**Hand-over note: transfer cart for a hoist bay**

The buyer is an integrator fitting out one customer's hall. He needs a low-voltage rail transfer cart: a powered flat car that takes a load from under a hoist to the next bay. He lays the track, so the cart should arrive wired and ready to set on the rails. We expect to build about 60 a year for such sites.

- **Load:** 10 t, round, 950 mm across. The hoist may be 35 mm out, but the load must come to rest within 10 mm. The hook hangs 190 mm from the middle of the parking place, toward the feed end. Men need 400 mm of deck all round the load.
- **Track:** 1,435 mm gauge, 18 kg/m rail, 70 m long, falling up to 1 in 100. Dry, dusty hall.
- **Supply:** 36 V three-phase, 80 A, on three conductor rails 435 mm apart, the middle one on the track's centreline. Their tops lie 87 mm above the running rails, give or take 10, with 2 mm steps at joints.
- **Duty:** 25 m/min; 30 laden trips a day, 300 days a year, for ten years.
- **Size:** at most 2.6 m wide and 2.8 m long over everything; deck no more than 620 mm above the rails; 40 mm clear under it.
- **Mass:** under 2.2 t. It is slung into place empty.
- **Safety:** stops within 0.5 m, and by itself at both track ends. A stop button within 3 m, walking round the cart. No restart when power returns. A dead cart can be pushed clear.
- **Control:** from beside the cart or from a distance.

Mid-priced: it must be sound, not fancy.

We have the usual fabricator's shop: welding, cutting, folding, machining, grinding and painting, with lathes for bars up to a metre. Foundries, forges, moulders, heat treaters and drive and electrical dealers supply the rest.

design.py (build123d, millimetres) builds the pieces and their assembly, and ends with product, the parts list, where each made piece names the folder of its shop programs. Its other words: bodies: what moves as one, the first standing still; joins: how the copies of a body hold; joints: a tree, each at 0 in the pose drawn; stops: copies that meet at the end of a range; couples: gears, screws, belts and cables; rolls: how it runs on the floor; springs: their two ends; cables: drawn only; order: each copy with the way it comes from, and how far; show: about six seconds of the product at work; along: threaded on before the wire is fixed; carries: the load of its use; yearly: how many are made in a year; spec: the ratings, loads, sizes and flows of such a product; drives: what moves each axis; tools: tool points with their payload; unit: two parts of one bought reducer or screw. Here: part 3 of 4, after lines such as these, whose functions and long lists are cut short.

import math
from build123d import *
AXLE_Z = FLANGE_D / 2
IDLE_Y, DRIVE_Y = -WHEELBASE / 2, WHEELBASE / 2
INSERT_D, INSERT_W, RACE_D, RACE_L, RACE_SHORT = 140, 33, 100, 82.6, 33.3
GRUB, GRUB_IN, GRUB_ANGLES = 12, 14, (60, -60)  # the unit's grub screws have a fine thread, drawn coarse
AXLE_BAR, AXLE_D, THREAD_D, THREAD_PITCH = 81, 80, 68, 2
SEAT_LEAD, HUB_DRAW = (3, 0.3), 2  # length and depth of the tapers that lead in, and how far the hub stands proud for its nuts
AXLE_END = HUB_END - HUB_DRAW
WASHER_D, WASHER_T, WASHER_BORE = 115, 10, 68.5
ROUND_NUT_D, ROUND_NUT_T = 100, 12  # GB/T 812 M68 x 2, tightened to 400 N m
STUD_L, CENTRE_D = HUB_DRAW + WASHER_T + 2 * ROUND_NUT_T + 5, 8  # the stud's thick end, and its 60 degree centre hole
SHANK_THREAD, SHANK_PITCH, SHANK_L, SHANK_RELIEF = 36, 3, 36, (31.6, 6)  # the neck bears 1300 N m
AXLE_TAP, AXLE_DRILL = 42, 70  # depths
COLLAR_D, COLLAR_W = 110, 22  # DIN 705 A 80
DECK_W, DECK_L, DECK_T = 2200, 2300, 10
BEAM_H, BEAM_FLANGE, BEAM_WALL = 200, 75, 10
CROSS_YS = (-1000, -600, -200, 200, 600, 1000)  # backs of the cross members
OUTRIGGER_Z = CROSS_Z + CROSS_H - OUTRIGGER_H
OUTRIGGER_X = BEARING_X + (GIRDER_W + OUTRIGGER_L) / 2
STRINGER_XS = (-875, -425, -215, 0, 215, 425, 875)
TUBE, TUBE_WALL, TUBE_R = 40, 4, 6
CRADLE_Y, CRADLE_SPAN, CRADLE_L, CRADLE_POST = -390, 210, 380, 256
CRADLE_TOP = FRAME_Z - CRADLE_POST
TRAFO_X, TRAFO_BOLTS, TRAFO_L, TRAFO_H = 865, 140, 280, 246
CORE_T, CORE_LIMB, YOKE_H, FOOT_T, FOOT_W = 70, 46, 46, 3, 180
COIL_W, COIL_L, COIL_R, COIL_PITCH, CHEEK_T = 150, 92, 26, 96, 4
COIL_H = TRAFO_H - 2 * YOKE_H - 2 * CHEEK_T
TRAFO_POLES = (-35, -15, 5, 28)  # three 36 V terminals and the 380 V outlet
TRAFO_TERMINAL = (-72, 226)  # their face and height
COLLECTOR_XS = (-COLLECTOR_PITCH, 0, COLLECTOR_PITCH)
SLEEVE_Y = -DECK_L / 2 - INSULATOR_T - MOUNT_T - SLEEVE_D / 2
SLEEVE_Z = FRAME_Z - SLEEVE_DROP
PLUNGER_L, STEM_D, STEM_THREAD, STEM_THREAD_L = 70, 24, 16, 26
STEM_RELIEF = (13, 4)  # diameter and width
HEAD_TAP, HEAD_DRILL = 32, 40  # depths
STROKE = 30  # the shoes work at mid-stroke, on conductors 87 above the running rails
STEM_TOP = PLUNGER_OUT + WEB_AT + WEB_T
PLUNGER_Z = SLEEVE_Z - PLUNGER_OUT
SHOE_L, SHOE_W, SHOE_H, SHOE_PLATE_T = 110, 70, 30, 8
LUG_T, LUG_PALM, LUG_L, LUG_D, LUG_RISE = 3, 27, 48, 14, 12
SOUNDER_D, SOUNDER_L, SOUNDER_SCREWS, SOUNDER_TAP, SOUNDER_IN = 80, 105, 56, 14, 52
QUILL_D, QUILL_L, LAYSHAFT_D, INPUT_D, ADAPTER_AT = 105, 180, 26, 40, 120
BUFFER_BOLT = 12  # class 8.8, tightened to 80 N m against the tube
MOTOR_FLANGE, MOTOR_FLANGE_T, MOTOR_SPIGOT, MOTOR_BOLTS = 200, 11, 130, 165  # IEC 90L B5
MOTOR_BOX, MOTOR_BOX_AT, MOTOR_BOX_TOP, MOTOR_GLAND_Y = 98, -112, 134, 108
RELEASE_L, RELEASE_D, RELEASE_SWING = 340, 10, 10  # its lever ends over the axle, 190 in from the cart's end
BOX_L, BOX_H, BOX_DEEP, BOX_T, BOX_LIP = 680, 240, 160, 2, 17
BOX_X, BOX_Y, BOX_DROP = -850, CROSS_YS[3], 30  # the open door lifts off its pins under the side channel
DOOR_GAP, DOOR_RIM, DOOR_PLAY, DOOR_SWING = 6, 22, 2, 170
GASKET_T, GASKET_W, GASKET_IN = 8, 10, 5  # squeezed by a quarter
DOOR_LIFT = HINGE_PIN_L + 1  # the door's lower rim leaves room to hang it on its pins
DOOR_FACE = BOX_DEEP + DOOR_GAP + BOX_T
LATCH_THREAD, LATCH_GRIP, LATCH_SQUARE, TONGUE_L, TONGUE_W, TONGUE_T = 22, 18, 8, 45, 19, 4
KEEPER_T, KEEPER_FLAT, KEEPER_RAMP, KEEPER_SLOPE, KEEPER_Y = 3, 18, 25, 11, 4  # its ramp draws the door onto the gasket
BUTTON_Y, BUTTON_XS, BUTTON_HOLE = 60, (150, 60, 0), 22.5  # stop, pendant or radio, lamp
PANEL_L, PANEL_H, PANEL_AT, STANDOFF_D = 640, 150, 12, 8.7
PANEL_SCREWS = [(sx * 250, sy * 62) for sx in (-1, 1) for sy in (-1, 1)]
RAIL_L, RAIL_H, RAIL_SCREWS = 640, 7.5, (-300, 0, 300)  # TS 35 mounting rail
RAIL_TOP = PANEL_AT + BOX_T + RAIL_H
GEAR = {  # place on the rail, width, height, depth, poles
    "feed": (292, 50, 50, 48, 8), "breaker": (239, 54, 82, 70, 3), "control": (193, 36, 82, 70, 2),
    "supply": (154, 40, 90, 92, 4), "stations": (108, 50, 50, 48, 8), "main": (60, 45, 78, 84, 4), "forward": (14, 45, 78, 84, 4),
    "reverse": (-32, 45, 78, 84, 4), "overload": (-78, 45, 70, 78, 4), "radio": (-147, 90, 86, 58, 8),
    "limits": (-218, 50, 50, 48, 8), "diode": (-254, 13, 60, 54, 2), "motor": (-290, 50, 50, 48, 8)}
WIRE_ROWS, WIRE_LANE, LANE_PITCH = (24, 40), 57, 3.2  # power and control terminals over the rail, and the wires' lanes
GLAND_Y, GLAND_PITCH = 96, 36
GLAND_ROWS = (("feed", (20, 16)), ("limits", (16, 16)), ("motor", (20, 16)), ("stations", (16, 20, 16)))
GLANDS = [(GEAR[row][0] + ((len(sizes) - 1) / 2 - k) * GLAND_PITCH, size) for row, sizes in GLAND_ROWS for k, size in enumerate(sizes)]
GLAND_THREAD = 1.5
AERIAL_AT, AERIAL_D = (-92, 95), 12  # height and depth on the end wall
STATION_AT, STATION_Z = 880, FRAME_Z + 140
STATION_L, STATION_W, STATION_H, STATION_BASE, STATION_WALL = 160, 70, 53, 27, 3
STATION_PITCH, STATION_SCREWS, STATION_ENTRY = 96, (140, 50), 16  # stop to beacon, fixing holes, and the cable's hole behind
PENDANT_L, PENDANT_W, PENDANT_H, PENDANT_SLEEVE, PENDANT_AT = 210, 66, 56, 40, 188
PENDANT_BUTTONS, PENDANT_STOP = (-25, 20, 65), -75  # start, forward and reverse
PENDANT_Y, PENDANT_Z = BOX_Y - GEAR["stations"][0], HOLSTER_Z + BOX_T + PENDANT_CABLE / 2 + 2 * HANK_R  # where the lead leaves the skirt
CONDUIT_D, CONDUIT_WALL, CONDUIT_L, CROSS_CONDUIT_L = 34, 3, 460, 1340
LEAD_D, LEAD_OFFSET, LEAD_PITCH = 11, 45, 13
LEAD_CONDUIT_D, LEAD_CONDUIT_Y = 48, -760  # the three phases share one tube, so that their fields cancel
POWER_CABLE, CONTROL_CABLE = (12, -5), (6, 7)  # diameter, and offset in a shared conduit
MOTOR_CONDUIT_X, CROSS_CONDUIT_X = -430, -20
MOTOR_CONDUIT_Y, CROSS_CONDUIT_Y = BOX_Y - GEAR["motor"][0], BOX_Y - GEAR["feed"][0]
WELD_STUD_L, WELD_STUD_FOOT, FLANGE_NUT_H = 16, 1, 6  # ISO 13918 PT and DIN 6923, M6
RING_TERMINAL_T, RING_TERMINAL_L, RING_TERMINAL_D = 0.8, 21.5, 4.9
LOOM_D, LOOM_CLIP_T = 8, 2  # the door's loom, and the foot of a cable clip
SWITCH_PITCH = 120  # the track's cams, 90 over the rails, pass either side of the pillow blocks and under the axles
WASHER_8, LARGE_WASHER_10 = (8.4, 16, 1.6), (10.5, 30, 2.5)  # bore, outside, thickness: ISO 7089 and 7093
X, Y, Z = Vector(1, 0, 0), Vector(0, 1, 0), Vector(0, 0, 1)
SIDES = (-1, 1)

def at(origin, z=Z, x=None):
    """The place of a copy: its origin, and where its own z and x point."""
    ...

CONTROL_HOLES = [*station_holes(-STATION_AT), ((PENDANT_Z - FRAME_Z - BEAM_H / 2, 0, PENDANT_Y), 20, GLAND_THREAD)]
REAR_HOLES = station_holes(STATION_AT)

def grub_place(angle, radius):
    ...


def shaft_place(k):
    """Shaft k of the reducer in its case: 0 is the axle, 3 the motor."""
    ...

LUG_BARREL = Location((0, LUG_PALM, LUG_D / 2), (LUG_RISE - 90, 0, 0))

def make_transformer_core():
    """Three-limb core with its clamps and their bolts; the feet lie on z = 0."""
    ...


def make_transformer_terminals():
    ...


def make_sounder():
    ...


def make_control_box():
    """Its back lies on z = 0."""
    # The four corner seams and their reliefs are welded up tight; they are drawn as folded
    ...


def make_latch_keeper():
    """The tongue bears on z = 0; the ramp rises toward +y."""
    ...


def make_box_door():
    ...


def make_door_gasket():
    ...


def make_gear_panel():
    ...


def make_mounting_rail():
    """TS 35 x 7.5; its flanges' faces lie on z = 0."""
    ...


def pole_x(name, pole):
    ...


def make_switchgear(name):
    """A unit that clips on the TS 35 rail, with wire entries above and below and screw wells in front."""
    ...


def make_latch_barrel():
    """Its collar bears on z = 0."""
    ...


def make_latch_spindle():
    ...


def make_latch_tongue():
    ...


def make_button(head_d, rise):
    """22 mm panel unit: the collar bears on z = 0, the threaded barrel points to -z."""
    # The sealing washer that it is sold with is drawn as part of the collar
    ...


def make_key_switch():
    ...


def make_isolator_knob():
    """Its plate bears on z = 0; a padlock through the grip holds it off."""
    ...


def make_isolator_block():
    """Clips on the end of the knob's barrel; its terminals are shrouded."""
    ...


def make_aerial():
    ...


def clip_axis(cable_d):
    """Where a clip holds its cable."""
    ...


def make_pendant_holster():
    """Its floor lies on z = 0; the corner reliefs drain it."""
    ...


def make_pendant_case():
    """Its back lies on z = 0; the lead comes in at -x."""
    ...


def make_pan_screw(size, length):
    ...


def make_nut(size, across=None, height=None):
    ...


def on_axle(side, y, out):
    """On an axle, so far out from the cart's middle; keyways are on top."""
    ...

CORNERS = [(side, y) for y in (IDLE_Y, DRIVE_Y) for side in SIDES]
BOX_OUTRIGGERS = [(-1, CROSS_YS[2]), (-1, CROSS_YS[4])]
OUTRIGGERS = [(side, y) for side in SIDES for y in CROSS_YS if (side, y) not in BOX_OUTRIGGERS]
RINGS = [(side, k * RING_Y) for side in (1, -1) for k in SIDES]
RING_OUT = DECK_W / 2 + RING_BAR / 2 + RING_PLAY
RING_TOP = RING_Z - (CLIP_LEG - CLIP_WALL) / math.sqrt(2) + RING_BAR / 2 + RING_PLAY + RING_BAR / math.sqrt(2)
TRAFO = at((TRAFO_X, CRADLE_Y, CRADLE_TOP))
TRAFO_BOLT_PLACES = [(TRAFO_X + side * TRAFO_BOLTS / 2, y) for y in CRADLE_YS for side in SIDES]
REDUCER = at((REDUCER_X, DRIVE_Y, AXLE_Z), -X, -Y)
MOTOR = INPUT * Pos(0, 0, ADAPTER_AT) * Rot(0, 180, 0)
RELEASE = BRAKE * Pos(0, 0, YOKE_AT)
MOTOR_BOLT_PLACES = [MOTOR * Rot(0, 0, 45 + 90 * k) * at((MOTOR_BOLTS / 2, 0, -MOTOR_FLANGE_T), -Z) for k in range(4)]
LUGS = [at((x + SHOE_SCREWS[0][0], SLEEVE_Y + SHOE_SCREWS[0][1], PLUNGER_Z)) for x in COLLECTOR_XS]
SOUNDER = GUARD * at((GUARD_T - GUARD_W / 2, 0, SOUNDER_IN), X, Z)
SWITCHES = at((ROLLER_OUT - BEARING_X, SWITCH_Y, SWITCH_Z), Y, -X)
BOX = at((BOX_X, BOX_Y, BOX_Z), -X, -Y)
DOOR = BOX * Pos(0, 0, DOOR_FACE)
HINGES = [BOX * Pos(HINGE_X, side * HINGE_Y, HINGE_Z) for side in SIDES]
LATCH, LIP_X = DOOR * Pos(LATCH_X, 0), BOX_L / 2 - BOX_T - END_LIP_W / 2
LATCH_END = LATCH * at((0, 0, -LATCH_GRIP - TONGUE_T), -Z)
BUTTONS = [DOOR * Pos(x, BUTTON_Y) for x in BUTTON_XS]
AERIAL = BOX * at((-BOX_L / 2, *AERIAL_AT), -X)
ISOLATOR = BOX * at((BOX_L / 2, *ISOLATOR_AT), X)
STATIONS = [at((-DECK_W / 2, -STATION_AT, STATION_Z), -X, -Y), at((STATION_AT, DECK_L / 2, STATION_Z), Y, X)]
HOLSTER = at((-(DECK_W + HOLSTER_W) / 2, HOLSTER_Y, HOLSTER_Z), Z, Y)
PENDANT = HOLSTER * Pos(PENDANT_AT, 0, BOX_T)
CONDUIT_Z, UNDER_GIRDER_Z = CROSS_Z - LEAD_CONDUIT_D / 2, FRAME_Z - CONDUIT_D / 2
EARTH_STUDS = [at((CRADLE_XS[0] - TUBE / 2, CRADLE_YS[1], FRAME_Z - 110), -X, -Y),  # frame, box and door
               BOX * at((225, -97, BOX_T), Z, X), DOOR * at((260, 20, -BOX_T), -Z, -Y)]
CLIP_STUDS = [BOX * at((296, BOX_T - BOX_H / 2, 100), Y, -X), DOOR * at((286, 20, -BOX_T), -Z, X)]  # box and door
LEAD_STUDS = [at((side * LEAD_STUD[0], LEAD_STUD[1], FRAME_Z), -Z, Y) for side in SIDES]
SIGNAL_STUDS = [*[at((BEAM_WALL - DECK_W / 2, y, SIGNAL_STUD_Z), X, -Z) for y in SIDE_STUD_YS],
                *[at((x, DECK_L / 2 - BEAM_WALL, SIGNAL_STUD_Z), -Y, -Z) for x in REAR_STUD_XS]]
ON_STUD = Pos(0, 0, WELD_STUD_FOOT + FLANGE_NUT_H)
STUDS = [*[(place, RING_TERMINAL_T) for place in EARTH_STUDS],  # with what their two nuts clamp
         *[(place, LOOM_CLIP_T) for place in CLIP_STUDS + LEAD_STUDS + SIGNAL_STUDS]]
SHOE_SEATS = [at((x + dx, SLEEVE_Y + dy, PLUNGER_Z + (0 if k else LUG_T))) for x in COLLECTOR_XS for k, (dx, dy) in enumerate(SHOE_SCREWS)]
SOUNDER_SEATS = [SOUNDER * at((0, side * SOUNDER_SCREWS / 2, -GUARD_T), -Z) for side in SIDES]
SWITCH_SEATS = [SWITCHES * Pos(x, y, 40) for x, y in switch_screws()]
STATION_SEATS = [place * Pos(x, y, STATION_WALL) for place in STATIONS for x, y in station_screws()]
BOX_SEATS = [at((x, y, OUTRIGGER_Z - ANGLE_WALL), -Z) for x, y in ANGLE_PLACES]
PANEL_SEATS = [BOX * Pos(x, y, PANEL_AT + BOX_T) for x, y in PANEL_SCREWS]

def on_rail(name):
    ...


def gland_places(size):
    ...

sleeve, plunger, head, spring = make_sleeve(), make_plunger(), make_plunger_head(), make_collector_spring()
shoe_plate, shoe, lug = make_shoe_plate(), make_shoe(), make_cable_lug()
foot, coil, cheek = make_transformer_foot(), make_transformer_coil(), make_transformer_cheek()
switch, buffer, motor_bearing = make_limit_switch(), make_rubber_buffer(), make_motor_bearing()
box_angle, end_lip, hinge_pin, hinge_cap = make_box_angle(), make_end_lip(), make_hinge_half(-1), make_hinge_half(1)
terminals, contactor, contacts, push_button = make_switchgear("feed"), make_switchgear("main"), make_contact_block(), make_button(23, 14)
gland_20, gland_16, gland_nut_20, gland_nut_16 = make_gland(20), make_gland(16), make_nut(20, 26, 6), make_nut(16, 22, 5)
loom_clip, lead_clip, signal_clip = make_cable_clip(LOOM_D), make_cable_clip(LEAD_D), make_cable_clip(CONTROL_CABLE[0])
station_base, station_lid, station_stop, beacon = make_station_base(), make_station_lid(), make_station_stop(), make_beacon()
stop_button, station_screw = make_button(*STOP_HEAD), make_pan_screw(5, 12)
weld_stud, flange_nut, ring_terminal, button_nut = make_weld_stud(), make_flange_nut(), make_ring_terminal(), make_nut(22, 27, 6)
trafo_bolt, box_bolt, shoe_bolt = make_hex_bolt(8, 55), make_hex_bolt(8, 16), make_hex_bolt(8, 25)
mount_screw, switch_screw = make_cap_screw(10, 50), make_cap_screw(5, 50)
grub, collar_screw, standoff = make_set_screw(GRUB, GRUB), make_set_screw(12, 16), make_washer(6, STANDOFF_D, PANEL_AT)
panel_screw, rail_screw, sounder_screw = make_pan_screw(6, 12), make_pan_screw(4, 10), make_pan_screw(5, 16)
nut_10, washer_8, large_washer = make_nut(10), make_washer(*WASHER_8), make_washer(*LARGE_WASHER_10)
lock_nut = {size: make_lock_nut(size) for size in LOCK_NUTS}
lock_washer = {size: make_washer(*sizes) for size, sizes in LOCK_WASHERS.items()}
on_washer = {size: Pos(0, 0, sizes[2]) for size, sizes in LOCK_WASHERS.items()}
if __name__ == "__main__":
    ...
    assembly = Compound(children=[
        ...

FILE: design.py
        *[at((x, SLEEVE_Y, PLUNGER_Z + STEM_TOP)) * head for x in COLLECTOR_XS],  # Plunger head
        *[at((x, SLEEVE_Y, PLUNGER_Z + PLUNGER_L)) * spring for x in COLLECTOR_XS],  # Collector spring
        *[at((x, SLEEVE_Y, PLUNGER_Z - SHOE_PLATE_T)) * shoe_plate for x in COLLECTOR_XS],  # Shoe plate
        *[at((x, SLEEVE_Y, PLUNGER_Z - SHOE_PLATE_T - SHOE_H)) * shoe for x in COLLECTOR_XS],  # Shoe
        *[place * lug for place in LUGS],  # Cable lug
        *[place * lock_washer[8] for place in SHOE_SEATS],  # Shoe washer
        *[place * on_washer[8] * shoe_bolt for place in SHOE_SEATS],  # Shoe bolt

        TRAFO * make_transformer_core(),  # Transformer core-1
        *[TRAFO * Rot(0, 0, angle) * foot for angle in (0, 180)],  # Transformer foot
        *[TRAFO * Pos(0, k * COIL_PITCH, YOKE_H + CHEEK_T) * coil for k in (-1, 0, 1)],  # Transformer coil
        *[TRAFO * Pos(0, k * COIL_PITCH, z) * cheek for k in (-1, 0, 1) for z in (YOKE_H, YOKE_H + CHEEK_T + COIL_H)],  # Transformer cheek
        TRAFO * make_transformer_terminals(),  # Transformer terminals-1
        *[at((x, y, CRADLE_TOP + FOOT_T)) * washer_8 for x, y in TRAFO_BOLT_PLACES],  # Transformer washer
        *[at((x, y, CRADLE_TOP - TUBE), -Z) * trafo_bolt for x, y in TRAFO_BOLT_PLACES],  # Transformer bolt
        *[at((x, y, CRADLE_TOP + FOOT_T + WASHER_8[2])) * lock_nut[8] for x, y in TRAFO_BOLT_PLACES],  # Transformer nut
        SOUNDER * make_sounder(),  # Sounder-1
        *[place * lock_washer[5] for place in SOUNDER_SEATS],  # Sounder washer
        *[place * on_washer[5] * sounder_screw for place in SOUNDER_SEATS],  # Sounder screw
        *[SWITCHES * Pos(side * SWITCH_PITCH / 2, 0) * switch for side in SIDES],  # Limit switch
        *[place * lock_washer[5] for place in SWITCH_SEATS],  # Switch washer
        *[place * on_washer[5] * switch_screw for place in SWITCH_SEATS],  # Switch screw

        *[place * station_base for place in STATIONS],  # Station base
        *[place * at((0, 0, STATION_H), -Z) * station_lid for place in STATIONS],  # Station lid
        *[place * Pos(STATION_PITCH / 2, 0, STATION_H) * station_stop for place in STATIONS],  # Station stop
        *[place * Pos(-STATION_PITCH / 2, 0, STATION_H) * beacon for place in STATIONS],  # Beacon
        *[place * lock_washer[5] for place in STATION_SEATS],  # Station washer
        *[place * on_washer[5] * station_screw for place in STATION_SEATS],  # Station screw
        *[place * at((0, 0, -BEAM_WALL), -Z) * gland_16 for place in STATIONS],  # Station gland
        HOLSTER * make_pendant_holster(),  # Pendant holster-1
        at((-DECK_W / 2, PENDANT_Y, PENDANT_Z), -X) * gland_20,  # Pendant gland-1
        PENDANT * make_pendant_case(),  # Pendant case-1
        PENDANT * Pos(PENDANT_STOP, 0, PENDANT_H) * stop_button,  # Pendant stop-1
        *[PENDANT * Pos(x, 0, PENDANT_H) * push_button for x in PENDANT_BUTTONS],  # Push button

        BOX * make_control_box(),  # Control box-1
        *[at((-OUTRIGGER_X, BOX_Y + side * BOX_L / 2, OUTRIGGER_Z), -side * X, side * Y) * box_angle for side in SIDES],  # Box angle
        *[BOX * Pos(side * LIP_X, 0, BOX_DEEP - BOX_T) * end_lip for side in SIDES],  # End lip
        BOX * Pos(-LIP_X, KEEPER_Y, DOOR_FACE - LATCH_GRIP) * make_latch_keeper(),  # Latch keeper-1
        *[place * lock_washer[8] for place in BOX_SEATS],  # Box washer
        *[place * on_washer[8] * box_bolt for place in BOX_SEATS],  # Box bolt
        *[BOX * Pos(x, y) * standoff for x, y in PANEL_SCREWS],  # Standoff
        BOX * Pos(0, 0, PANEL_AT) * make_gear_panel(),  # Gear panel-1
        *[place * lock_washer[6] for place in PANEL_SEATS],  # Panel washer
        *[place * on_washer[6] * panel_screw for place in PANEL_SEATS],  # Panel screw
        BOX * Pos(0, 0, RAIL_TOP) * make_mounting_rail(),  # Mounting rail-1
        *[BOX * Pos(x, 0, PANEL_AT + BOX_T + 1) * rail_screw for x in RAIL_SCREWS],  # Rail screw
        *[BOX * at((x, 0, PANEL_AT), -Z) * lock_nut[4] for x in RAIL_SCREWS],  # Rail nut
        *[on_rail(name) * terminals for name, _ in GLAND_ROWS],  # Terminal row
        on_rail("breaker") * make_switchgear("breaker"),  # Main breaker-1
        on_rail("control") * make_switchgear("control"),  # Control breaker-1
        on_rail("supply") * make_switchgear("supply"),  # Power supply-1
        *[on_rail(name) * contactor for name in ("main", "forward", "reverse")],  # Contactor
        on_rail("overload") * make_switchgear("overload"),  # Overload relay-1
        on_rail("radio") * make_switchgear("radio"),  # Radio receiver-1
        on_rail("diode") * make_switchgear("diode"),  # Brake diode-1
        ISOLATOR * make_isolator_knob(),  # Isolator knob-1
        ISOLATOR * make_isolator_block(),  # Isolator block-1
        *[place * Rot(180, 0, 0) * gland_20 for place in gland_places(20)],  # Large gland
        *[place * Pos(0, 0, BOX_T) * gland_nut_20 for place in gland_places(20)],  # Large gland nut
        *[place * Rot(180, 0, 0) * gland_16 for place in gland_places(16)],  # Small gland
        *[place * Pos(0, 0, BOX_T) * gland_nut_16 for place in gland_places(16)],  # Small gland nut
        AERIAL * make_aerial(),  # Aerial-1
        AERIAL * at((0, 0, -BOX_T), -Z) * make_nut(AERIAL_D, 15, 3),  # Aerial nut-1
        *[place * hinge_pin for place in HINGES],  # Hinge pin half
        *[place * hinge_cap for place in HINGES],  # Hinge cap half
        DOOR * at((0, -DOOR_LIFT / 2, 0), -Z) * make_box_door(),  # Box door-1
        DOOR * Pos(0, 0, -BOX_T - GASKET_T) * make_door_gasket(),  # Door gasket-1
        LATCH * make_latch_barrel(),  # Latch barrel-1
        LATCH * at((0, 0, -BOX_T), -Z) * make_nut(LATCH_THREAD, 27, 4),  # Latch nut-1
        LATCH * make_latch_spindle(),  # Latch spindle-1
        LATCH * Pos(0, 0, -LATCH_GRIP - TONGUE_T) * make_latch_tongue(),  # Latch tongue-1
        LATCH_END * lock_washer[5],  # Latch washer-1
        LATCH_END * on_washer[5] * make_pan_screw(5, 12),  # Latch screw-1
        BUTTONS[0] * stop_button,  # Stop button-1
        BUTTONS[0] * contacts,  # Stop contacts-1
        BUTTONS[1] * make_key_switch(),  # Key switch-1
        BUTTONS[1] * contacts,  # Key contacts-1
        BUTTONS[-1] * make_button(28, 26),  # Warning lamp-1
        BUTTONS[-1] * contacts,  # Lamp block-1
        *[place * at((0, 0, -BOX_T), -Z) * button_nut for place in (*BUTTONS, ISOLATOR)],  # Button nut

        *[place * weld_stud for place, _ in STUDS],  # Weld stud
        *[place * Pos(0, 0, WELD_STUD_FOOT) * flange_nut for place, _ in STUDS],  # Seat nut

        *[place * ON_STUD * ring_terminal for place in EARTH_STUDS],  # Earth terminal
        *[place * ON_STUD * loom_clip for place in CLIP_STUDS],  # Loom clip
        *[place * ON_STUD * lead_clip for place in LEAD_STUDS],  # Lead clip
        *[place * ON_STUD * signal_clip for place in SIGNAL_STUDS],  # Signal clip
        *[place * ON_STUD * Pos(0, 0, grip) * flange_nut for place, grip in STUDS],  # Clamp nut
    ])


# ---------------------------------------------------------------- product

def some(name, *numbers):
    return [f"{name}-{k}" for k in numbers]


def every(name, count):
    return some(name, *range(1, count + 1))


def xyz(point):
    return [round(value, 3) for value in Vector(point)]


def spot(place, *point):
    """A point of a placed piece, in the cart's axes."""
    return (place * Pos(*point)).position


def made(name, material, finish, **more):
    return {name: {"folder": name.lower().replace(" ", "_"), "material": material, "finish": finish, **more}}


def unit(sold_as, *parts):
    """The pieces of one bought unit: name, material, finish, grams and threads."""
    return {name: {"bought": sold_as, "material": material, "finish": finish, "grams": grams, **({"threads": threads} if threads else {})}
            for name, material, finish, grams, *threads in parts}


def thread(size, pitch, start, end, male=False):
    return {"male": male, "d": size, "pitch": pitch, "from": xyz(start), "to": xyz(end)}


def axial_thread(size, pitch, start, end, male=False):
    return thread(size, pitch, (0, 0, start), (0, 0, end), male)


S235, C45, ALLOY, SHEET = "mild steel S235", "steel C45", "alloy steel 42CrMo4", "steel DC01"
YELLOW, GREY, DARK, OLIVE, TEAL = "#f7b900 paint", "#7b858f paint", "#3d3c3a paint", "#5e6059 paint", "#28565a paint"
BLACK, ZINC, PALE = "blackened steel", "zinc steel", "light grey plastic"
AXLE_TAPS = [axial_thread(SHANK_THREAD, SHANK_PITCH, side * AXLE_END, side * (AXLE_END - AXLE_TAP)) for side in SIDES]
BUTTON_THREAD = axial_thread(22, 1.5, 0, -12, True)

PIECES = {}
for piece in ("Deck plate", "Side channel", "End channel", "Cross member", "Outrigger", "Box outrigger", "Stringer", "Sounder guard",
              "Pendant holster"):
    PIECES |= made(piece, S235, YELLOW)
for piece, holes in (("Control channel", CONTROL_HOLES), ("Rear channel", REAR_HOLES)):
    PIECES |= made(piece, S235, YELLOW, threads=[thread(size, pitch, place, Vector(place) + BEAM_WALL * Y) for place, size, pitch in holes])
for piece in ("Girder", "Ring clip"):
    PIECES |= made(piece, "structural steel S355", YELLOW)
for piece in ("Pedestal post", "Bearing pad", "Cradle rail", "Cradle post", "Cradle tie", "Cradle header", "Crush sleeve", "Torque bracket",
              "Switch bracket", "Door stop", "Conduit", "Cross conduit", "Cable tray", "Hanger", "Sleeve plate", "Sleeve", "Box angle",
              "Lead conduit", "Bearing chock"):
    PIECES |= made(piece, S235, GREY)
for piece in ("Control box", "End lip", "Latch keeper", "Box door"):
    PIECES |= made(piece, SHEET, GREY)
for piece in ("Idle axle", "Drive axle"):
    PIECES |= made(piece, ALLOY, GREY, threads=AXLE_TAPS)
PIECES |= {
    **made("Load stop", S235, DARK),
    **made("Wheel", ALLOY, OLIVE),
    **made("Axle stud", C45, GREY, threads=[axial_thread(THREAD_D, THREAD_PITCH, HUB_DRAW + WASHER_T / 2, STUD_L, True),
                                            axial_thread(SHANK_THREAD, SHANK_PITCH, -SHANK_RELIEF[1], -SHANK_L, True)]),
    **made("Wheel spacer", S235, GREY),
    **made("Wheel washer", C45, ZINC),
    **made("Buffer tube", S235, ZINC),
    **made("Insulating plate", "phenolic laminate", "#c9a25e plastic"),
    **made("Insulating bush", "PA6", "white plastic"),  # its screw takes 12 N m, which keeps the nylon under 15 MPa
    **made("Plunger", S235, ZINC, threads=[axial_thread(STEM_THREAD, 2, STEM_TOP + STEM_RELIEF[1], STEM_TOP + STEM_THREAD_L, True)]),
    **made("Plunger head", S235, ZINC, threads=[axial_thread(STEM_THREAD, 2, 0, HEAD_TAP)]),
    **made("Collector spring", "spring steel", "steel"),
    **made("Shoe plate", S235, ZINC),
    **made("Shoe", "brass C360", "brass"),
    **made("Gear panel", "galvanised steel DX51D", ZINC),
    **made("Door gasket", "foam", "black foam"),

    # Two rings on 45 degree slings carry 13 kN each; one breaks at four times its rating, 124 kN.
    **unit("closed forged lifting D-ring 16 mm, grade 8 to EN 1677, WLL 3.15 t", ("Lifting ring", ALLOY, YELLOW, 430)),
    **unit("parallel key DIN 6885 A 20 x 12 x 80", ("Wheel key", C45, "steel", 140)),
    **unit("parallel key DIN 6885 A 22 x 14 x 140", ("Drive key", C45, "steel", 325)),
    **unit("slotted round nut GB/T 812 M68 x 2", ("Round nut", C45, "steel", 370, axial_thread(THREAD_D, THREAD_PITCH, 0, ROUND_NUT_T))),
    **unit("set collar DIN 705 A 80, bore F7", ("Set collar", S235, BLACK, 750, thread(12, 1.75, (COLLAR_D / 2, 0, 0), (AXLE_D / 2, 0, 0)))),
    **unit("pillow block bearing UCP216, 72 kN dynamic, 53 kN static",
           ("Bearing housing", "cast iron", TEAL, 6200), ("Bearing outer ring", "bearing steel 100Cr6", BLACK, 1300),
           ("Bearing inner ring", "bearing steel 100Cr6", "steel", 1500,
            *[thread(GRUB, 1.75, grub_place(angle, RACE_D / 2).position, grub_place(angle, AXLE_D / 2).position) for angle in GRUB_ANGLES])),
    **unit("shaft-mounted three-stage helical reducer 52.75 : 1, 1500 N m, hollow shaft 80 F7, input IEC 90 B5",
           ("Reducer case", "cast iron", TEAL, 36000,
            *[thread(10, 1.5, *[spot(Pos(shaft_place(3)) * Rot(0, 0, 45 + 90 * k), MOTOR_BOLTS / 2, 0, ADAPTER_AT - depth) for depth in (0, 16)])
              for k in range(4)]),
           ("Reducer output", "case-hardening steel 16MnCr5", "steel", 10900), ("Reducer slow shaft", "case-hardening steel 16MnCr5", "steel", 5400),
           ("Reducer fast shaft", "case-hardening steel 16MnCr5", "steel", 2900), ("Reducer input", "case-hardening steel 16MnCr5", "steel", 630)),
    **unit("brake motor IEC 90L B5, three-phase 380 V, 1.5 kW, 3.7 A, 1420 rpm, spring brake 16 N m 24 V 30 W with a hand release that springs back",
           ("Motor housing", "aluminium A380", TEAL, 5200), ("Motor stator", "electrical steel M400-50A", "copper", 7600),
           ("Motor rotor", "electrical steel M400-50A", "steel", 4600), ("Motor bearing", "bearing steel 100Cr6", "steel", 130),
           ("Brake body", S235, BLACK, 3300), ("Brake plate", S235, "steel", 620), ("Brake disc", "bakelite", "brown plastic", 250),
           ("Motor fan", "PP", "white plastic", 110), ("Motor cowl", SHEET, TEAL, 850), ("Brake lever", S235, ZINC, 370)),
    **unit("rubber buffer for a torque arm, 60 x 21 x 30", ("Rubber buffer", "rubber NR", "black rubber", 90)),
    **unit("extra large washer DIN 1052 M12, 14 x 58 x 6", ("Buffer washer", S235, ZINC, 117)),
    **unit("large washer ISO 7093 M10", ("Bush washer", S235, ZINC, 12)),
    **unit("cable lug 25 mm2 for M8, with insulating sleeve", ("Cable lug", "copper", "#b3261e plastic", 25)),
    **unit("dry three-phase transformer 5 kVA, 36 V 80 A to 380 V 7.6 A, with finger-safe terminals",
           ("Transformer core", "electrical steel M400-50A", DARK, 26000), ("Transformer foot", S235, GREY, 420),
           ("Transformer coil", "copper", "#8f1f1a paint", 5800), ("Transformer cheek", "phenolic laminate", "#6b4a2a plastic", 60),
           ("Transformer terminals", "bakelite", "black plastic", 350)),
    **unit("electronic sounder 24 V 5 W, 100 dB", ("Sounder", "ABS", "black plastic", 320,
           *[thread(5, 0.8, (0, side * SOUNDER_SCREWS / 2, 0), (0, side * SOUNDER_SCREWS / 2, SOUNDER_TAP)) for side in SIDES])),
    **unit("roller lever limit switch EN 50041, 1 NC 24 V 3 A", ("Limit switch", "zinc", "#2d5c9a paint", 290)),
    **unit("mounting rail TS 35 x 7.5, 640 long", ("Mounting rail", "galvanised steel DX51D", ZINC, 230)),
    **unit("row of eight two-tier rail terminals 4 mm2, 500 V 32 A, with earth terminals and end clamps",
           ("Terminal row", "PA6 V0", "grey plastic", 90)),
    **unit("three-pole circuit breaker C10, 400 V", ("Main breaker", "PA6 V0", "white plastic", 360)),
    **unit("two-pole circuit breaker C2, 400 V", ("Control breaker", "PA6 V0", "white plastic", 240)),
    **unit("rail power supply 380 V to 24 V, 60 W", ("Power supply", "PC V0", PALE, 400)),
    **unit("contactor 9 A AC-3 400 V, coil 24 V, with one make and one break contact", ("Contactor", "PA6 V0", "dark grey plastic", 480)),
    **unit("thermal overload relay 2.5 to 4 A, 400 V", ("Overload relay", "PA6 V0", "dark grey plastic", 160)),
    **unit("radio remote receiver 24 V, 433 MHz, with stop, start, forward and reverse relays", ("Radio receiver", "PC V0", "orange plastic", 300)),
    **unit("rail terminal with a freewheel diode, 400 V 3 A", ("Brake diode", "PA6 V0", "grey plastic", 25)),
    **unit("main switch 3-pole 400 V 20 A, for a 22 mm hole, padlockable, with shrouded terminals and an earth terminal",
           ("Isolator knob", "PA6", "red plastic", 45, BUTTON_THREAD), ("Isolator block", "PA6 V0", "black plastic", 110)),
    **unit("control station IP65 with an emergency stop, 40 mm head, 1 NC 24 V 3 A, and a flashing LED beacon 24 V 2 W",
           ("Station base", "aluminium A380", GREY, 170), ("Station lid", "aluminium A380", YELLOW, 165),
           ("Station stop", "PA6", "red plastic", 65), ("Beacon", "PC", "orange plastic", 80)),
    **unit("pendant station IP65 with an emergency stop 1 NC and start, forward and reverse buttons 1 NO, 24 V 3 A",
           ("Pendant case", "PP", "yellow plastic", 420), ("Pendant stop", "PA6", "red plastic", 35), ("Push button", "PA6", "green plastic", 18)),
    **unit("stub aerial 433 MHz with nut", ("Aerial", "TPE", "black plastic", 25, axial_thread(AERIAL_D, 1, 0, -10, True))),
    **unit("panel nut M12 x 1", ("Aerial nut", "brass C360", "nickel", 2, axial_thread(AERIAL_D, 1, 0, 3))),
    **unit("cable gland M20 x 1.5",
           *[(name, "PA6", "black plastic", 12, axial_thread(20, GLAND_THREAD, 0, -9, True)) for name in ("Large gland", "Pendant gland")]),
    **unit("cable gland M16 x 1.5",
           *[(name, "PA6", "black plastic", 8, axial_thread(16, GLAND_THREAD, 0, -8, True)) for name in ("Small gland", "Station gland")]),
    **unit("gland lock nut M20 x 1.5", ("Large gland nut", "PA6", "black plastic", 2, axial_thread(20, 1.5, 0, 6))),
    **unit("gland lock nut M16 x 1.5", ("Small gland nut", "PA6", "black plastic", 1, axial_thread(16, 1.5, 0, 5))),
    **unit("rubber cable bush for a 42 bore, three cables 11", ("Lead bush", "rubber EPDM", "black rubber", 27)),
    **unit("rubber cable bush for a 28 bore, cables 12 and 6", ("Cable bush", "rubber EPDM", "black rubber", 12)),
    **unit("weld stud M6 x 16, ISO 13918 PT", ("Weld stud", S235, "copper", 3, axial_thread(6, 1, WELD_STUD_FOOT, WELD_STUD_L, True))),
    **unit("serrated flange nut M6, DIN 6923",
           *[(name, S235, ZINC, 4, axial_thread(6, 1, 0, FLANGE_NUT_H)) for name in ("Seat nut", "Clamp nut")]),
    **unit("crimp ring terminal M6, 1.5 to 2.5 mm2", ("Earth terminal", "copper", "blue plastic", 1.5)),
    **unit("rubber-lined cable clip 8 mm, for an M6 stud", ("Loom clip", SHEET, ZINC, 10)),
    **unit("rubber-lined cable clip 11 mm, for an M6 stud", ("Lead clip", SHEET, ZINC, 12)),
    **unit("rubber-lined cable clip 6 mm, for an M6 stud", ("Signal clip", SHEET, ZINC, 9)),
    **unit("weld-on hinge of drop section 12 x 60", ("Hinge pin half", S235, GREY, 32), ("Hinge cap half", S235, GREY, 18)),
    **unit("quarter-turn cabinet lock M22 x 18, with a T-handle that locks by key",
           ("Latch barrel", "zinc", "chrome", 30, axial_thread(LATCH_THREAD, 1.5, 0, 0.2 - LATCH_GRIP, True)),
           ("Latch spindle", "zinc", "chrome", 140, axial_thread(5, 0.8, -LATCH_GRIP - TONGUE_T, 13 - LATCH_GRIP - TONGUE_T))),
    **unit("tongue 45 x 4 for a quarter-turn lock", ("Latch tongue", S235, ZINC, 28)),
    **unit("lock nut M22 x 1.5, 27 across flats", ("Latch nut", "brass C360", "nickel", 8, axial_thread(LATCH_THREAD, 1.5, 0, 4))),
    **unit("emergency stop button 22 mm, 40 mm head, twist release, 1 NC 24 V 3 A",
           ("Stop button", "PA6", "red plastic", 35, BUTTON_THREAD), ("Stop contacts", "PA6 V0", "black plastic", 30)),
    **unit("panel key switch 22 mm, 2 positions, maintained, 2 NO + 1 NC 24 V 3 A",
           ("Key switch", "zinc", "chrome", 45, BUTTON_THREAD), ("Key contacts", "PA6 V0", "black plastic", 40)),
    **unit("signal lamp 22 mm, LED, 24 V 0.5 W",
           ("Warning lamp", "PC", "orange plastic", 18, BUTTON_THREAD), ("Lamp block", "PA6 V0", "black plastic", 30)),
    **unit("panel nut M22 x 1.5", ("Button nut", "PA6", "black plastic", 2, axial_thread(22, 1.5, 0, 6))),
}
for piece, size, grams in (("Bearing washer", 20, 21), ("Buffer lock washer", BUFFER_BOLT, 3), ("Motor washer", 10, 4.5), ("Shoe washer", 8, 1.5),
                           ("Box washer", 8, 1.5), ("Panel washer", 6, 0.7), ("Sounder washer", 5, 0.5), ("Switch washer", 5, 0.5),
                           ("Latch washer", 5, 0.5), ("Station washer", 5, 0.5)):
    PIECES |= unit(f"wedge-locking washer pair DIN 25201 M{size}", (piece, C45, ZINC, grams))
for piece, size, finish in (
        ("Grub screw", "ISO4026 M12x12", BLACK), ("Bearing bolt", "ISO4017 M20x55", ZINC), ("Collar screw", "ISO4026 M12x16", BLACK),
        ("Motor bolt", "ISO4017 M10x30", ZINC), ("Buffer bolt", "ISO4017 M12x100", ZINC), ("Collector screw", "ISO4762 M10x50", BLACK),
        ("Collector nut", "ISO7040 M10", ZINC), ("Weld nut", "ISO4032 M10", GREY), ("Guide lock nut", "ISO4032 M10", BLACK),
        ("Guide bolt", "ISO4017 M10x35", BLACK), ("Shoe bolt", "ISO4017 M8x25", BLACK), ("Transformer washer", "ISO7089 M8", ZINC),
        ("Transformer bolt", "ISO4017 M8x55", ZINC), ("Transformer nut", "ISO7040 M8", ZINC), ("Sounder screw", "ISO7045 M5x16", ZINC),
        ("Switch screw", "ISO4762 M5x50", BLACK), ("Box bolt", "ISO4017 M8x16", ZINC), ("Standoff", "STANDOFF M6x12", ZINC),
        ("Panel screw", "ISO7045 M6x12", ZINC), ("Rail screw", "ISO7045 M4x10", ZINC), ("Rail nut", "ISO10511 M4", ZINC),
        ("Latch screw", "ISO7045 M5x12", ZINC), ("Station screw", "ISO7045 M5x12", ZINC), ("Stud pin", "ISO2338 12x65", "steel")):
    PIECES[piece] = {"bought": size, "finish": finish}

AXLES = (("idle axle", "Idle axle-1", IDLE_Y), ("drive axle", "Drive axle-1", DRIVE_Y))
COLLECTORS = list(enumerate(COLLECTOR_XS, 1))
RAIL_UNITS = [*every("Terminal row", 4), "Main breaker-1", "Control breaker-1", "Power supply-1", *every("Contactor", 3), "Overload relay-1",
              "Radio receiver-1", "Brake diode-1"]
BUTTON_HEADS = ["Stop button-1", "Key switch-1", "Warning lamp-1"]
BUTTON_BLOCKS = ["Stop contacts-1", "Key contacts-1", "Lamp block-1"]
BOX_GLANDS = [*every("Large gland", 3), *every("Small gland", 6)]
BOX_GLAND_NUTS = [*every("Large gland nut", 3), *every("Small gland nut", 6)]
FRAME_STUDS, BOX_STUDS, DOOR_STUDS, SIDE_STUDS, REAR_STUDS = (1, 6, 7), (2, 4), (3, 5), (8, 9), (10, 11)
ON_STUDS = dict(enumerate(every("Earth terminal", 3) + every("Loom clip", 2) + every("Lead clip", 2) + every("Signal clip", 4), 1))
REDUCER_PARTS = ["Reducer case-1", "Reducer output-1", "Reducer slow shaft-1", "Reducer fast shaft-1", "Reducer input-1"]
MOTOR_PARTS = ["Motor housing-1", "Motor stator-1", "Motor rotor-1", *every("Motor bearing", 2), "Brake body-1", "Brake plate-1", "Brake disc-1",
               "Brake lever-1", "Motor fan-1", "Motor cowl-1"]
TRAFO_PARTS = ["Transformer core-1", *every("Transformer foot", 2), *every("Transformer coil", 3), *every("Transformer cheek", 6),
               "Transformer terminals-1"]


def wheel_parts(k):
    """What turns with wheel k."""
    return [*[f"{name}-{k}" for name in ("Wheel", "Wheel key", "Wheel spacer", "Wheel washer", "Axle stud", "Stud pin", "Bearing inner ring")],
            *some("Round nut", k, k + 4), *some("Grub screw", 2 * k - 1, 2 * k)]


def shoe_fixings(name, k):
    return some(name, *range(4 * k - 3, 4 * k + 1))


def stud_parts(k):
    """Stud k, and what goes on it, in order."""
    return [f"Weld stud-{k}", f"Seat nut-{k}", ON_STUDS[k], f"Clamp nut-{k}"]


BODIES = {
    "frame": ["Deck plate-1"],
    "idle axle": ["Idle axle-1", *wheel_parts(1), *wheel_parts(2)],
    "drive axle": ["Drive axle-1", *wheel_parts(3), *wheel_parts(4), "Drive key-1", *every("Set collar", 2), *every("Collar screw", 2),
                   "Reducer output-1"],
    "slow shaft": ["Reducer slow shaft-1"],
    "fast shaft": ["Reducer fast shaft-1"],
    "rotor": ["Motor rotor-1", "Reducer input-1", "Brake disc-1", "Motor fan-1"],
    "brake release": ["Brake lever-1"],
    **{f"collector {k}": [f"{name}-{k}" for name in ("Plunger", "Plunger head", "Collector spring", "Shoe plate", "Shoe", "Cable lug")]
       + shoe_fixings("Shoe washer", k) + shoe_fixings("Shoe bolt", k) for k, _ in COLLECTORS},
    **{f"ring {k}": [f"Lifting ring-{k}"] for k in range(1, 5)},
    "door": ["Box door-1", "Door gasket-1", *every("Hinge cap half", 2), "Latch barrel-1", "Latch nut-1", *BUTTON_HEADS, *BUTTON_BLOCKS,
             *every("Button nut", 3), *[copy for k in DOOR_STUDS for copy in stud_parts(k)]],
    "latch": ["Latch spindle-1", "Latch tongue-1", "Latch washer-1", "Latch screw-1"],
}


def joined(how, firsts, seconds):
    return [[first, second, how] for first in firsts for second in seconds]


def paired(how, firsts, seconds):
    return [[first, second, how] for first, second in zip(firsts, seconds)]


def beside(copies, side):
    return copies[side > 0]


GIRDERS, SIDE_CHANNELS, END_CHANNELS = every("Girder", 2), ["Control channel-1", "Side channel-1"], ["End channel-1", "Rear channel-1"]
CROSS_MEMBERS, STRINGERS = every("Cross member", len(CROSS_YS)), every("Stringer", len(STRINGER_XS))
OUTRIGGER_COPIES = list(zip(every("Outrigger", len(OUTRIGGERS)) + every("Box outrigger", 2), OUTRIGGERS + BOX_OUTRIGGERS))
WHEEL_AXLES = [axle for _, axle, _ in AXLES for _ in SIDES]
JOINS = [  # the frame has MAG fillet welds; the deck is welded round its edge and through its slots, and ground flush
    *joined("weld", GIRDERS, CROSS_MEMBERS),
    *[[copy, beside(beams, side), "weld"] for copy, (side, _) in OUTRIGGER_COPIES for beams in (GIRDERS, SIDE_CHANNELS)],
    *joined("weld", END_CHANNELS, SIDE_CHANNELS + GIRDERS + STRINGERS),
    *joined("weld", STRINGERS[1:-1], CROSS_MEMBERS),
    *[[copy, STRINGERS[0 if side < 0 else -1], "weld"] for copy, (side, _) in OUTRIGGER_COPIES],
    *joined("weld", ["Deck plate-1"], SIDE_CHANNELS + END_CHANNELS + GIRDERS + STRINGERS + every("Load stop", 4)),
    *[[f"Pedestal post-{2 * k - half}", other, "weld"] for k, (side, _) in enumerate(CORNERS, 1) for half in (0, 1)
      for other in (beside(GIRDERS, side), f"Bearing pad-{k}")],
    *paired("weld", every("Bearing chock", 8), some("Bearing pad", 1, 1, 2, 2, 3, 3, 4, 4)),  # on the faced pads, to a gauge that holds all square
    *[[f"Ring clip-{k}", beside(SIDE_CHANNELS, side), "weld"] for k, (side, _) in enumerate(RINGS, 1)],  # the vee at each toe is filled flush
    *joined("weld", every("Cradle header", 2), ["Girder-2", "Side channel-1"]),
    *paired("weld", every("Cradle post", 4), ["Cradle header-1", "Side channel-1", "Cradle header-2", "Side channel-1"]),
    *paired("weld", every("Cradle post", 4), some("Cradle rail", 1, 1, 2, 2)),
    *joined("weld", every("Cradle tie", 2), every("Cradle rail", 2)),
    *joined("weld", ["Torque bracket-1"], some("Cross member", 4, 5)),
    *joined("weld", ["Lead conduit-1"], some("Cross member", 1, 2)),
    *joined("weld", ["Cross conduit-1", "Cable tray-1"], GIRDERS),
    *joined("weld", ["Conduit-1", "Switch bracket-1"], ["Girder-1"]),
    *joined("weld", every("Hanger", 3), ["End channel-1"]),
    *paired("weld", every("Crush sleeve", 4), some("Cradle rail", 1, 1, 2, 2)),
    *paired("weld", ["Door stop-1", "Sounder guard-1"], SIDE_CHANNELS),
    ["Pendant holster-1", "Control channel-1", "weld"],
    ["Pendant case-1", "Pendant holster-1", "rests"],
    *paired("weld", every("Weld stud", len(STUDS)),  # by stud gun
            ["Cradle post-3", *2 * ["Control box-1", "Box door-1"], *2 * ["End channel-1"], *2 * ["Control channel-1"], *2 * ["Rear channel-1"]]),
    *joined("press", every("Lead bush", 2), ["Lead conduit-1"]),
    *paired("press", every("Cable bush", 4), ["Conduit-1", "Conduit-1", "Cross conduit-1", "Cross conduit-1"]),
    *paired("press", every("Wheel", 4), WHEEL_AXLES),
    *paired("press", every("Bearing inner ring", 4), WHEEL_AXLES),
    *paired("glue", every("Plunger head", 3), every("Plunger", 3)),  # screwed on, with thread locker that a wrench undoes
    *paired("weld", every("Sleeve", 3), every("Sleeve plate", 3)),
    *paired("weld", every("Sleeve", 3), every("Weld nut", 3)),  # an unplated nut
    *paired("weld", every("Plunger", 3), every("Shoe plate", 3)),
    *joined("weld", ["Control box-1"], every("Box angle", 2) + every("End lip", 2) + every("Hinge pin half", 2) + ["Latch keeper-1"]),  # TIG
    *joined("press", every("Standoff", 4), ["Control box-1"]),  # clinched in, and blind to keep the box tight; drawn as sleeves
    *joined("snap", RAIL_UNITS, ["Mounting rail-1"]),
    *joined("weld", ["Box door-1"], every("Hinge cap half", 2)),
    ["Door gasket-1", "Box door-1", "glue"],  # soft closed-cell EPDM; the box's lips press it from 8 to 6
]


def hinge(name, point, axis, on="frame", **more):
    return {"name": name, "type": "hinge", "on": on, "moves": name, "at": xyz(point), "axis": xyz(axis), **more}


JOINTS = [
    *[hinge(name, (0, y, AXLE_Z), X) for name, _, y in AXLES],
    *[hinge(name, spot(REDUCER, shaft_place(k)), X) for k, name in enumerate(("slow shaft", "fast shaft", "rotor"), 1)],
    *[{"name": f"collector {k}", "type": "slide", "on": "frame", "moves": f"collector {k}", "at": [x, SLEEVE_Y, SLEEVE_Z], "axis": xyz(Z),
       "range": [0, STROKE]}
      for k, x in COLLECTORS],
    *[hinge(f"ring {k}", (side * RING_OUT, y, RING_TOP), -side * Y, slack=True) for k, (side, y) in enumerate(RINGS, 1)],
    hinge("brake release", RELEASE.position, Z, range=[0, RELEASE_SWING], holds_by=["Brake lever-1", "Brake body-1"]),
    hinge("door", HINGES[0].position, Z, range=[0, DOOR_SWING], after={"latch": 90}),
    hinge("latch", LATCH.position, X, on="door", range=[0, 90], holds_by=["Latch tongue-1", "Latch keeper-1"]),
]


def put(copies, way=None, travel=0):
    copies = [copies] if isinstance(copies, str) else copies
    return {"put": copies} if way is None else {"put": copies, "from": xyz(way), "travel": travel}


def lead_in(copies, *moves):
    """Several straight moves, from its place outward."""
    return {"put": [copies] if isinstance(copies, str) else copies, "path": [xyz(move) for move in moves]}


def group(name, *steps):
    return {"group": name, "steps": list(steps)}


def wheel_steps(k, side):
    """Onto one end of an axle. As the wheel goes home on its shoulder, the spacer pushes the bearing to its place; the grub screws follow."""
    out = side * X
    return [put(f"Axle stud-{k}", out, 80), put(f"Stud pin-{k}", Y, 80),
            put([f"Bearing {part}-{k}" for part in ("housing", "outer ring", "inner ring")], out, 300),
            put(f"Wheel spacer-{k}", out, 220), put(f"Wheel key-{k}", Z, 20), put(f"Wheel-{k}", out, 150),
            put(f"Wheel washer-{k}", out, 50), put(f"Round nut-{k}", out, 40), put(f"Round nut-{k + 4}", out, 25),
            *[put(f"Grub screw-{2 * k - 1 + i}", spot(Rot(*on_axle(side, 0, 0).orientation) * Rot(0, 0, angle), 1, 0), 14)
              for i, angle in enumerate(GRUB_ANGLES)]]


def collector_steps(k):
    pair = (2 * k - 1, 2 * k)
    return [
        group(f"plunger {k}", put(f"Shoe plate-{k}"), put(f"Plunger-{k}", Z, 20), put(f"Shoe-{k}", -Z, 20), put(f"Cable lug-{k}", Z, 20),
              put(shoe_fixings("Shoe washer", k), Z, 20), put(shoe_fixings("Shoe bolt", k), Z, 30), put(f"Collector spring-{k}", Z, 110)),
        group(f"collector {k}", put(f"Sleeve-{k}"), put(f"Sleeve plate-{k}", Y, 20), put(f"Weld nut-{k}", -Y, 20), put(f"@plunger {k}", -Z, 160),
              put(f"Plunger head-{k}", Z, 60), put(f"Guide lock nut-{k}", -Y, 20), put(f"Guide bolt-{k}", -Y, 40),
              put(some("Insulating bush", *pair), -Y, 70), put(f"Insulating plate-{k}", Y, 20)),
        put(f"@collector {k}", -Y, 60), put(some("Bush washer", *pair), -Y, 60), put(some("Collector screw", *pair), -Y, 100),
        put(some("Collector nut", *pair), Y, 20)]


def stud_steps(numbers, *way_out, welding=False):
    """The studs themselves, or else their nuts, terminals and clips."""
    return [lead_in(copy, spot(Rot(*STUDS[k - 1][0].orientation), 0, 0, 20), *way_out)
            for k in numbers for copy in (stud_parts(k)[:1] if welding else stud_parts(k)[1:])]


def screwed(washer, screw, count, way, travel):
    return [put(every(washer, count), way, travel), put(every(screw, count), way, travel)]


def skirt_stud_steps(welding=False):
    return [*stud_steps(FRAME_STUDS, welding=welding), *stud_steps(SIDE_STUDS, 70 * X, -100 * Z, welding=welding),
            *stud_steps(REAR_STUDS, -70 * Y, -100 * Z, welding=welding)]


def station_steps(k, out):
    pair = (2 * k - 1, 2 * k)
    return [lead_in(f"Station gland-{k}", -80 * out, -200 * Z), put(f"Station base-{k}", out, 20), put(some("Station washer", *pair), out, 30),
            put(some("Station screw", *pair), out, 40), put([f"{name}-{k}" for name in ("Station lid", "Station stop", "Beacon")], out, 30)]


OUT_OF_BOX = (30 * Z, -BOX_DEEP * X)
ORDER = [
    put("Girder-1"), put(CROSS_MEMBERS, X, 20), put("Girder-2", X, 20), put([copy for copy, _ in OUTRIGGER_COPIES], Z, 200),
    *[put(beside(SIDE_CHANNELS, side), side * X, 100) for side in SIDES], *[put(beside(END_CHANNELS, side), side * Y, 100) for side in SIDES],
    put(STRINGERS, Z, 60), put(every("Pedestal post", 8), -Z, 20), put(every("Bearing pad", 4), -Z, 20), put(every("Hanger", 3), -Z, 20),
    put(every("Cradle header", 2), -Z, 60), put(every("Cradle post", 4), -Z, 20), put(every("Cradle rail", 2), -Z, 20),
    put(every("Cradle tie", 2), -Z, 60), put(every("Crush sleeve", 4), -Z, 50), *skirt_stud_steps(welding=True),
    put(["Lead conduit-1", "Conduit-1"], -Z, 20), put("Pendant holster-1", -X, 20),
    put(["Torque bracket-1", "Switch bracket-1", "Door stop-1", "Cable tray-1", "Cross conduit-1", "Sounder guard-1"], -Z, 40),
    put("Deck plate-1", Z, 20), put(every("Load stop", 4), Z, 20), put(every("Bearing chock", 8), -Z, 20),
    *[put(f"{name}-{k}", side * X, 50) for k, (side, _) in enumerate(RINGS, 1) for name in ("Lifting ring", "Ring clip")],

    *skirt_stud_steps(), *station_steps(1, -X), *station_steps(2, Y),
    *[put(f"Lead bush-{k}", side * Y, 20) for k, side in enumerate(SIDES, 1)],
    *[put(some("Cable bush", k, k + 2), side * X, 20) for k, side in enumerate(SIDES, 1)],

    group("idle wheelset", put("Idle axle-1"), *wheel_steps(1, -1), *wheel_steps(2, 1)),
    group("drive wheelset", put("Drive axle-1"), put("Set collar-1", X, 700), put("Drive key-1", Z, 20), put(REDUCER_PARTS, X, 680),
          put("Set collar-2", X, 480), put(every("Collar screw", 2), Z, 20), put(MOTOR_PARTS, -X, 60),
          *[lead_in(f"{name}-{k}", -depth * X, place.position - spot(MOTOR, 0, 0, -MOTOR_FLANGE_T))
            for name, depth in (("Motor washer", 5), ("Motor bolt", 31)) for k, place in enumerate(MOTOR_BOLT_PLACES, 1)],
          *wheel_steps(3, -1), *wheel_steps(4, 1)),
    put("@idle wheelset", -Z, 350), put("@drive wheelset", -Z, 350), *screwed("Bearing washer", "Bearing bolt", 8, -Z, 60),
    put("Rubber buffer-1", -Y, 80), put("Buffer tube-1", -Z, 90), put("Rubber buffer-2", -Z, 40), put("Buffer washer-1", -Z, 20),
    *screwed("Buffer lock washer", "Buffer bolt", 1, -Z, 120),

    lead_in(TRAFO_PARTS, 2 * Z, -300 * Y, -400 * Z), put(every("Transformer bolt", 4), -Z, 60),
    *[lead_in(some(name, *pair), 18 * Z, side * 100 * Y, -150 * Z) for name in ("Transformer washer", "Transformer nut")
      for side, pair in ((-1, (1, 2)), (1, (3, 4)))],
    put("Sounder-1", -Z, 150), *screwed("Sounder washer", "Sounder screw", 2, Y, 20),
    put(every("Limit switch", 2), Y, 20), *screwed("Switch washer", "Switch screw", 4, Y, 60),

    group("gear", put("Gear panel-1"), put("Mounting rail-1", -X, 20), put(every("Rail screw", 3), -X, 20), put(every("Rail nut", 3), X, 20),
          put(RAIL_UNITS, -X, 20)),
    group("door", put("Box door-1"), put(every("Hinge cap half", 2), X, 20), *stud_steps(DOOR_STUDS, welding=True),
          put("Door gasket-1", X, 30), *stud_steps(DOOR_STUDS),
          put(BUTTON_HEADS, -X, 30), put(every("Button nut", 3), X, 30), put(BUTTON_BLOCKS, X, 20),
          put(["Latch barrel-1", "Latch spindle-1"], -X, 30), put("Latch nut-1", X, 30), put("Latch tongue-1", X, 20),
          *screwed("Latch washer", "Latch screw", 1, X, 20)),
    group("control box", put("Control box-1"), put(every("Box angle", 2), Z, 60), put("Latch keeper-1", -X, 20),
          put(every("End lip", 2), -X, 20), put(every("Hinge pin half", 2), -Y, 20), *stud_steps(BOX_STUDS, *OUT_OF_BOX, welding=True),
          put(every("Standoff", 4), X, 20), *stud_steps(BOX_STUDS, *OUT_OF_BOX), put(BOX_GLANDS, X, 20),
          *[lead_in(nuts, -20 * X, -30 * Z + aside * Y, -BOX_DEEP * X) for nuts, aside in ((BOX_GLAND_NUTS[1:], 0), (BOX_GLAND_NUTS[0], 5))],
          put("@gear", -X, 160), *screwed("Panel washer", "Panel screw", 4, -X, 160), put("Aerial-1", Y, 20), put("Aerial nut-1", -Y, 15),
          put("Isolator knob-1", -Y, 30), lead_in("Button nut-4", 40 * Y, -100 * X), lead_in("Isolator block-1", 10 * Y, -100 * X),
          lead_in("@door", DOOR_LIFT * Z, -13 * Y, -60 * X)),
    put("@control box", -Z, 330),
    *[lead_in(some(name, *pair), -100 * Z, side * 40 * Y, -200 * Z) for name in ("Box washer", "Box bolt")
      for side, pair in ((-1, (1, 2)), (1, (3, 4)))],
    put("Pendant gland-1", -X, 20), put(["Pendant case-1", "Pendant stop-1", *every("Push button", 3)], Z, 80),

    *[step for k, _ in COLLECTORS for step in collector_steps(k)],
]


def run(body, points, radius):
    """Way points of a cable along straight runs, with each corner bent to that radius."""
    points = [Vector(point) for point in points]
    ways = [(b - a).normalized() for a, b in zip(points, points[1:])]
    through = [(points[0], ways[0])]
    for corner, before, after in zip(points[1:], ways, ways[1:]):
        reach = radius * math.tan(math.radians(before.get_angle(after)) / 2)
        through += [(corner - before * reach, before), (corner + after * reach, after)]
    through.append((points[-1], ways[-1]))
    return [[body, xyz(point), xyz(way)] for point, way in through]


def cable(d, colour, points, body="frame", before=()):
    return {"d": d, "finish": f"{colour} rubber", "through": [*before, *run(body, points, 3.3 * d)]}


def in_clip(stud, cable_d):
    return spot(stud * ON_STUD, clip_axis(cable_d))


def collector_lead(k, x):
    """A slack loop behind the hanger; the outer two then run through a clip to the conduit that all three share."""
    lug, lane, height = LUGS[k - 1] * LUG_BARREL, CRADLE_Y + TRAFO_POLES[3 - k], CRADLE_TOP + TRAFO_TERMINAL[1]
    start, x, shared = spot(lug, 0, 0, LUG_L), x + LEAD_OFFSET, LEAD_OFFSET + (k - 2) * LEAD_PITCH
    riser, clip = LEAD_CONDUIT_Y - CONDUIT_L / 2 - 45, in_clip(LEAD_STUDS[0], LEAD_D)
    rise = [(x, riser, CONDUIT_Z)] if x == shared else [(x, clip.Y, clip.Z), (shared, clip.Y, clip.Z), (shared, riser + 30, CONDUIT_Z)]
    return cable(LEAD_D, "black", [(x, riser, CONDUIT_Z - 110), *rise, (shared, lane, CONDUIT_Z), (shared + 130, lane, height),
                                   (TRAFO_X + TRAFO_TERMINAL[0] + 10, lane, height)],
                 before=[[f"collector {k}", xyz(start), xyz(start - lug.position)]])


def terminal(name, pole, side, row):
    """The bottom of a wire entry above (side 1) or below (-1) on a rail unit."""
    return Vector(GEAR[name][0] + pole_x(name, pole), side * (GEAR[name][2] / 2 - 6), RAIL_TOP + WIRE_ROWS[row])


def into_box(gland, row):
    """The last points of a field cable: through its gland and down to its row of terminals."""
    x, middle, depth = GLANDS[gland][0], GEAR[row][0], RAIL_TOP + sum(WIRE_ROWS) / 2
    end = min(max(x, middle - GLAND_PITCH / 2), middle + GLAND_PITCH / 2)
    return [spot(BOX, x, GLAND_Y, depth), spot(BOX, end, GEAR[row][2] / 2, depth)]


def outside_box(gland, distance):
    return spot(BOX, GLANDS[gland][0], GLAND_Y, -distance)


def jumpers(d, row, side, links):
    """Wires between rail units, above or below them: power runs behind its terminals, control in front, each in the first free lane."""
    ends = [(colour, terminal(*start, side, row), terminal(*end, side, row)) for colour, start, end in links]
    wires, taken = [], []
    for colour, first, last in sorted(ends, key=lambda link: abs(link[1].X - link[2].X)):
        low, high = sorted((first.X, last.X))
        lane = min(set(range(len(links))) - {k for k, left, right in taken if left <= high and low <= right})
        taken.append((lane, low, high))
        y, z = side * (WIRE_LANE + LANE_PITCH * lane), first.Z + (7 if row else -7) * d
        wires.append(cable(d, colour, [spot(BOX, point)
                                       for point in (first, (first.X, y, first.Z), (first.X, y, z), (last.X, y, z), (last.X, y, last.Z), last)]))
    return wires


def in_box(body, points, radius):
    return run(body, [spot(BOX, point) for point in points], radius)


def bow(x, y, z):
    """The middle of a slack loop, which lets the door swing."""
    return ["frame", xyz(spot(BOX, x, y, z)), xyz(-Z)]


def box_point(place, *point):
    return spot(BOX.inverse() * place * ON_STUD, *point)


def earth_end(k):
    """Where the wire leaves ring terminal k, in the box's axes."""
    return box_point(EARTH_STUDS[k], RING_TERMINAL_L, 0, RING_TERMINAL_T)


def door_wiring():
    """An eight-core loom runs from the feed row through two clips to the stop button, and on from block to block."""
    floor_clip, door_clip = (box_point(place, clip_axis(LOOM_D)) for place in CLIP_STUDS)
    depth, row, radius = DOOR_FACE - 36, terminal("feed", 3, -1, 1), 3.3 * LOOM_D
    block, end = Vector(BUTTON_XS[0] + 15, BUTTON_Y, depth), Vector(floor_clip.X, row.Y - 6, row.Z)
    on_door = [block, block + 20 * X, (block.X + 70, block.Y, door_clip.Z), (door_clip.X, block.Y, door_clip.Z), door_clip - 10 * Y]
    box_earth, door_earth, poles = earth_end(1), earth_end(2), (terminal("feed", 4, -1, 0), terminal("feed", 6, -1, 0))
    return [
        cable(LOOM_D, "grey", [spot(BOX, point) for point in (floor_clip + 10 * Z, (end.X, floor_clip.Y, end.Z), end)],
              before=[*in_box("door", on_door, radius), bow(230, -50, 136)]),
        *[cable(6, "grey", [spot(BOX, first - 15, BUTTON_Y, depth), spot(BOX, second + 15, BUTTON_Y, depth)], "door")
          for first, second in zip(BUTTON_XS, BUTTON_XS[1:])],
        cable(3, "green", [spot(BOX, point) for point in
                           (box_earth, (poles[0].X, box_earth.Y, box_earth.Z), (poles[0].X, box_earth.Y, poles[0].Z), poles[0])]),
        cable(3, "green", [spot(BOX, point) for point in ((poles[1].X, -112, 110), (poles[1].X, -112, poles[1].Z), poles[1])],
              before=[*in_box("door", [door_earth, door_earth - 5 * Y], 10), bow(185, -60, 146)]),
    ]


def motor_gland(k, out=0):
    return spot(MOTOR, 32 * k, MOTOR_GLAND_Y, MOTOR_BOX_AT - MOTOR_BOX / 2 - 20 - out)


def through_motor_conduit(k, out, offset):
    lane, gland = MOTOR_CONDUIT_Y + offset, motor_gland(k, out)
    return [motor_gland(k), gland, (gland.X - 20, lane, UNDER_GIRDER_Z), (MOTOR_CONDUIT_X - CONDUIT_L / 2 - 30, lane, UNDER_GIRDER_Z)]


def through_cross_conduit(x, offset):
    lane = CROSS_CONDUIT_Y + offset
    return [(x, lane, UNDER_GIRDER_Z), (CROSS_CONDUIT_X - CROSS_CONDUIT_L / 2 - 25, lane, UNDER_GIRDER_Z)]


def switch_lead(side, gland):
    start, end = spot(SWITCHES, side * SWITCH_PITCH / 2, 60, 20), outside_box(gland, 0)
    corners = [(start.X, start.Y, end.Z)] + [(start.X - 45, end.Y, end.Z)] * (abs(end.Y - start.Y) > 1)
    return cable(6, "grey", [start, *corners, *into_box(gland, "limits")])


def station_cables():
    """Each runs over the box and along the inside of the skirt, under the outriggers, to a stop and on to its beacon."""
    d = CONTROL_CABLE[0]
    side, rear = in_clip(SIGNAL_STUDS[0], d), in_clip(SIGNAL_STUDS[-1], d)
    ways = ([(side.X, -STATION_AT, side.Z)], [(side.X, rear.Y, side.Z), (STATION_AT, rear.Y, side.Z)])
    block, height = STATION_PITCH / 2 - 15, STATION_H - 36
    cables = []
    for place, gland, way in zip(STATIONS, (6, 8), ways):
        out = outside_box(gland, 50)
        cables += [cable(d, "grey", [*reversed(into_box(gland, "stations")), out, (out.X, out.Y, side.Z), (side.X, out.Y, side.Z), *way,
                                     spot(place, 0, 0, -65), spot(place, 0, 0, height), spot(place, block, 0, height)]),
                   cable(4, "grey", [spot(place, k * block, 10, height) for k in SIDES])]
    return cables
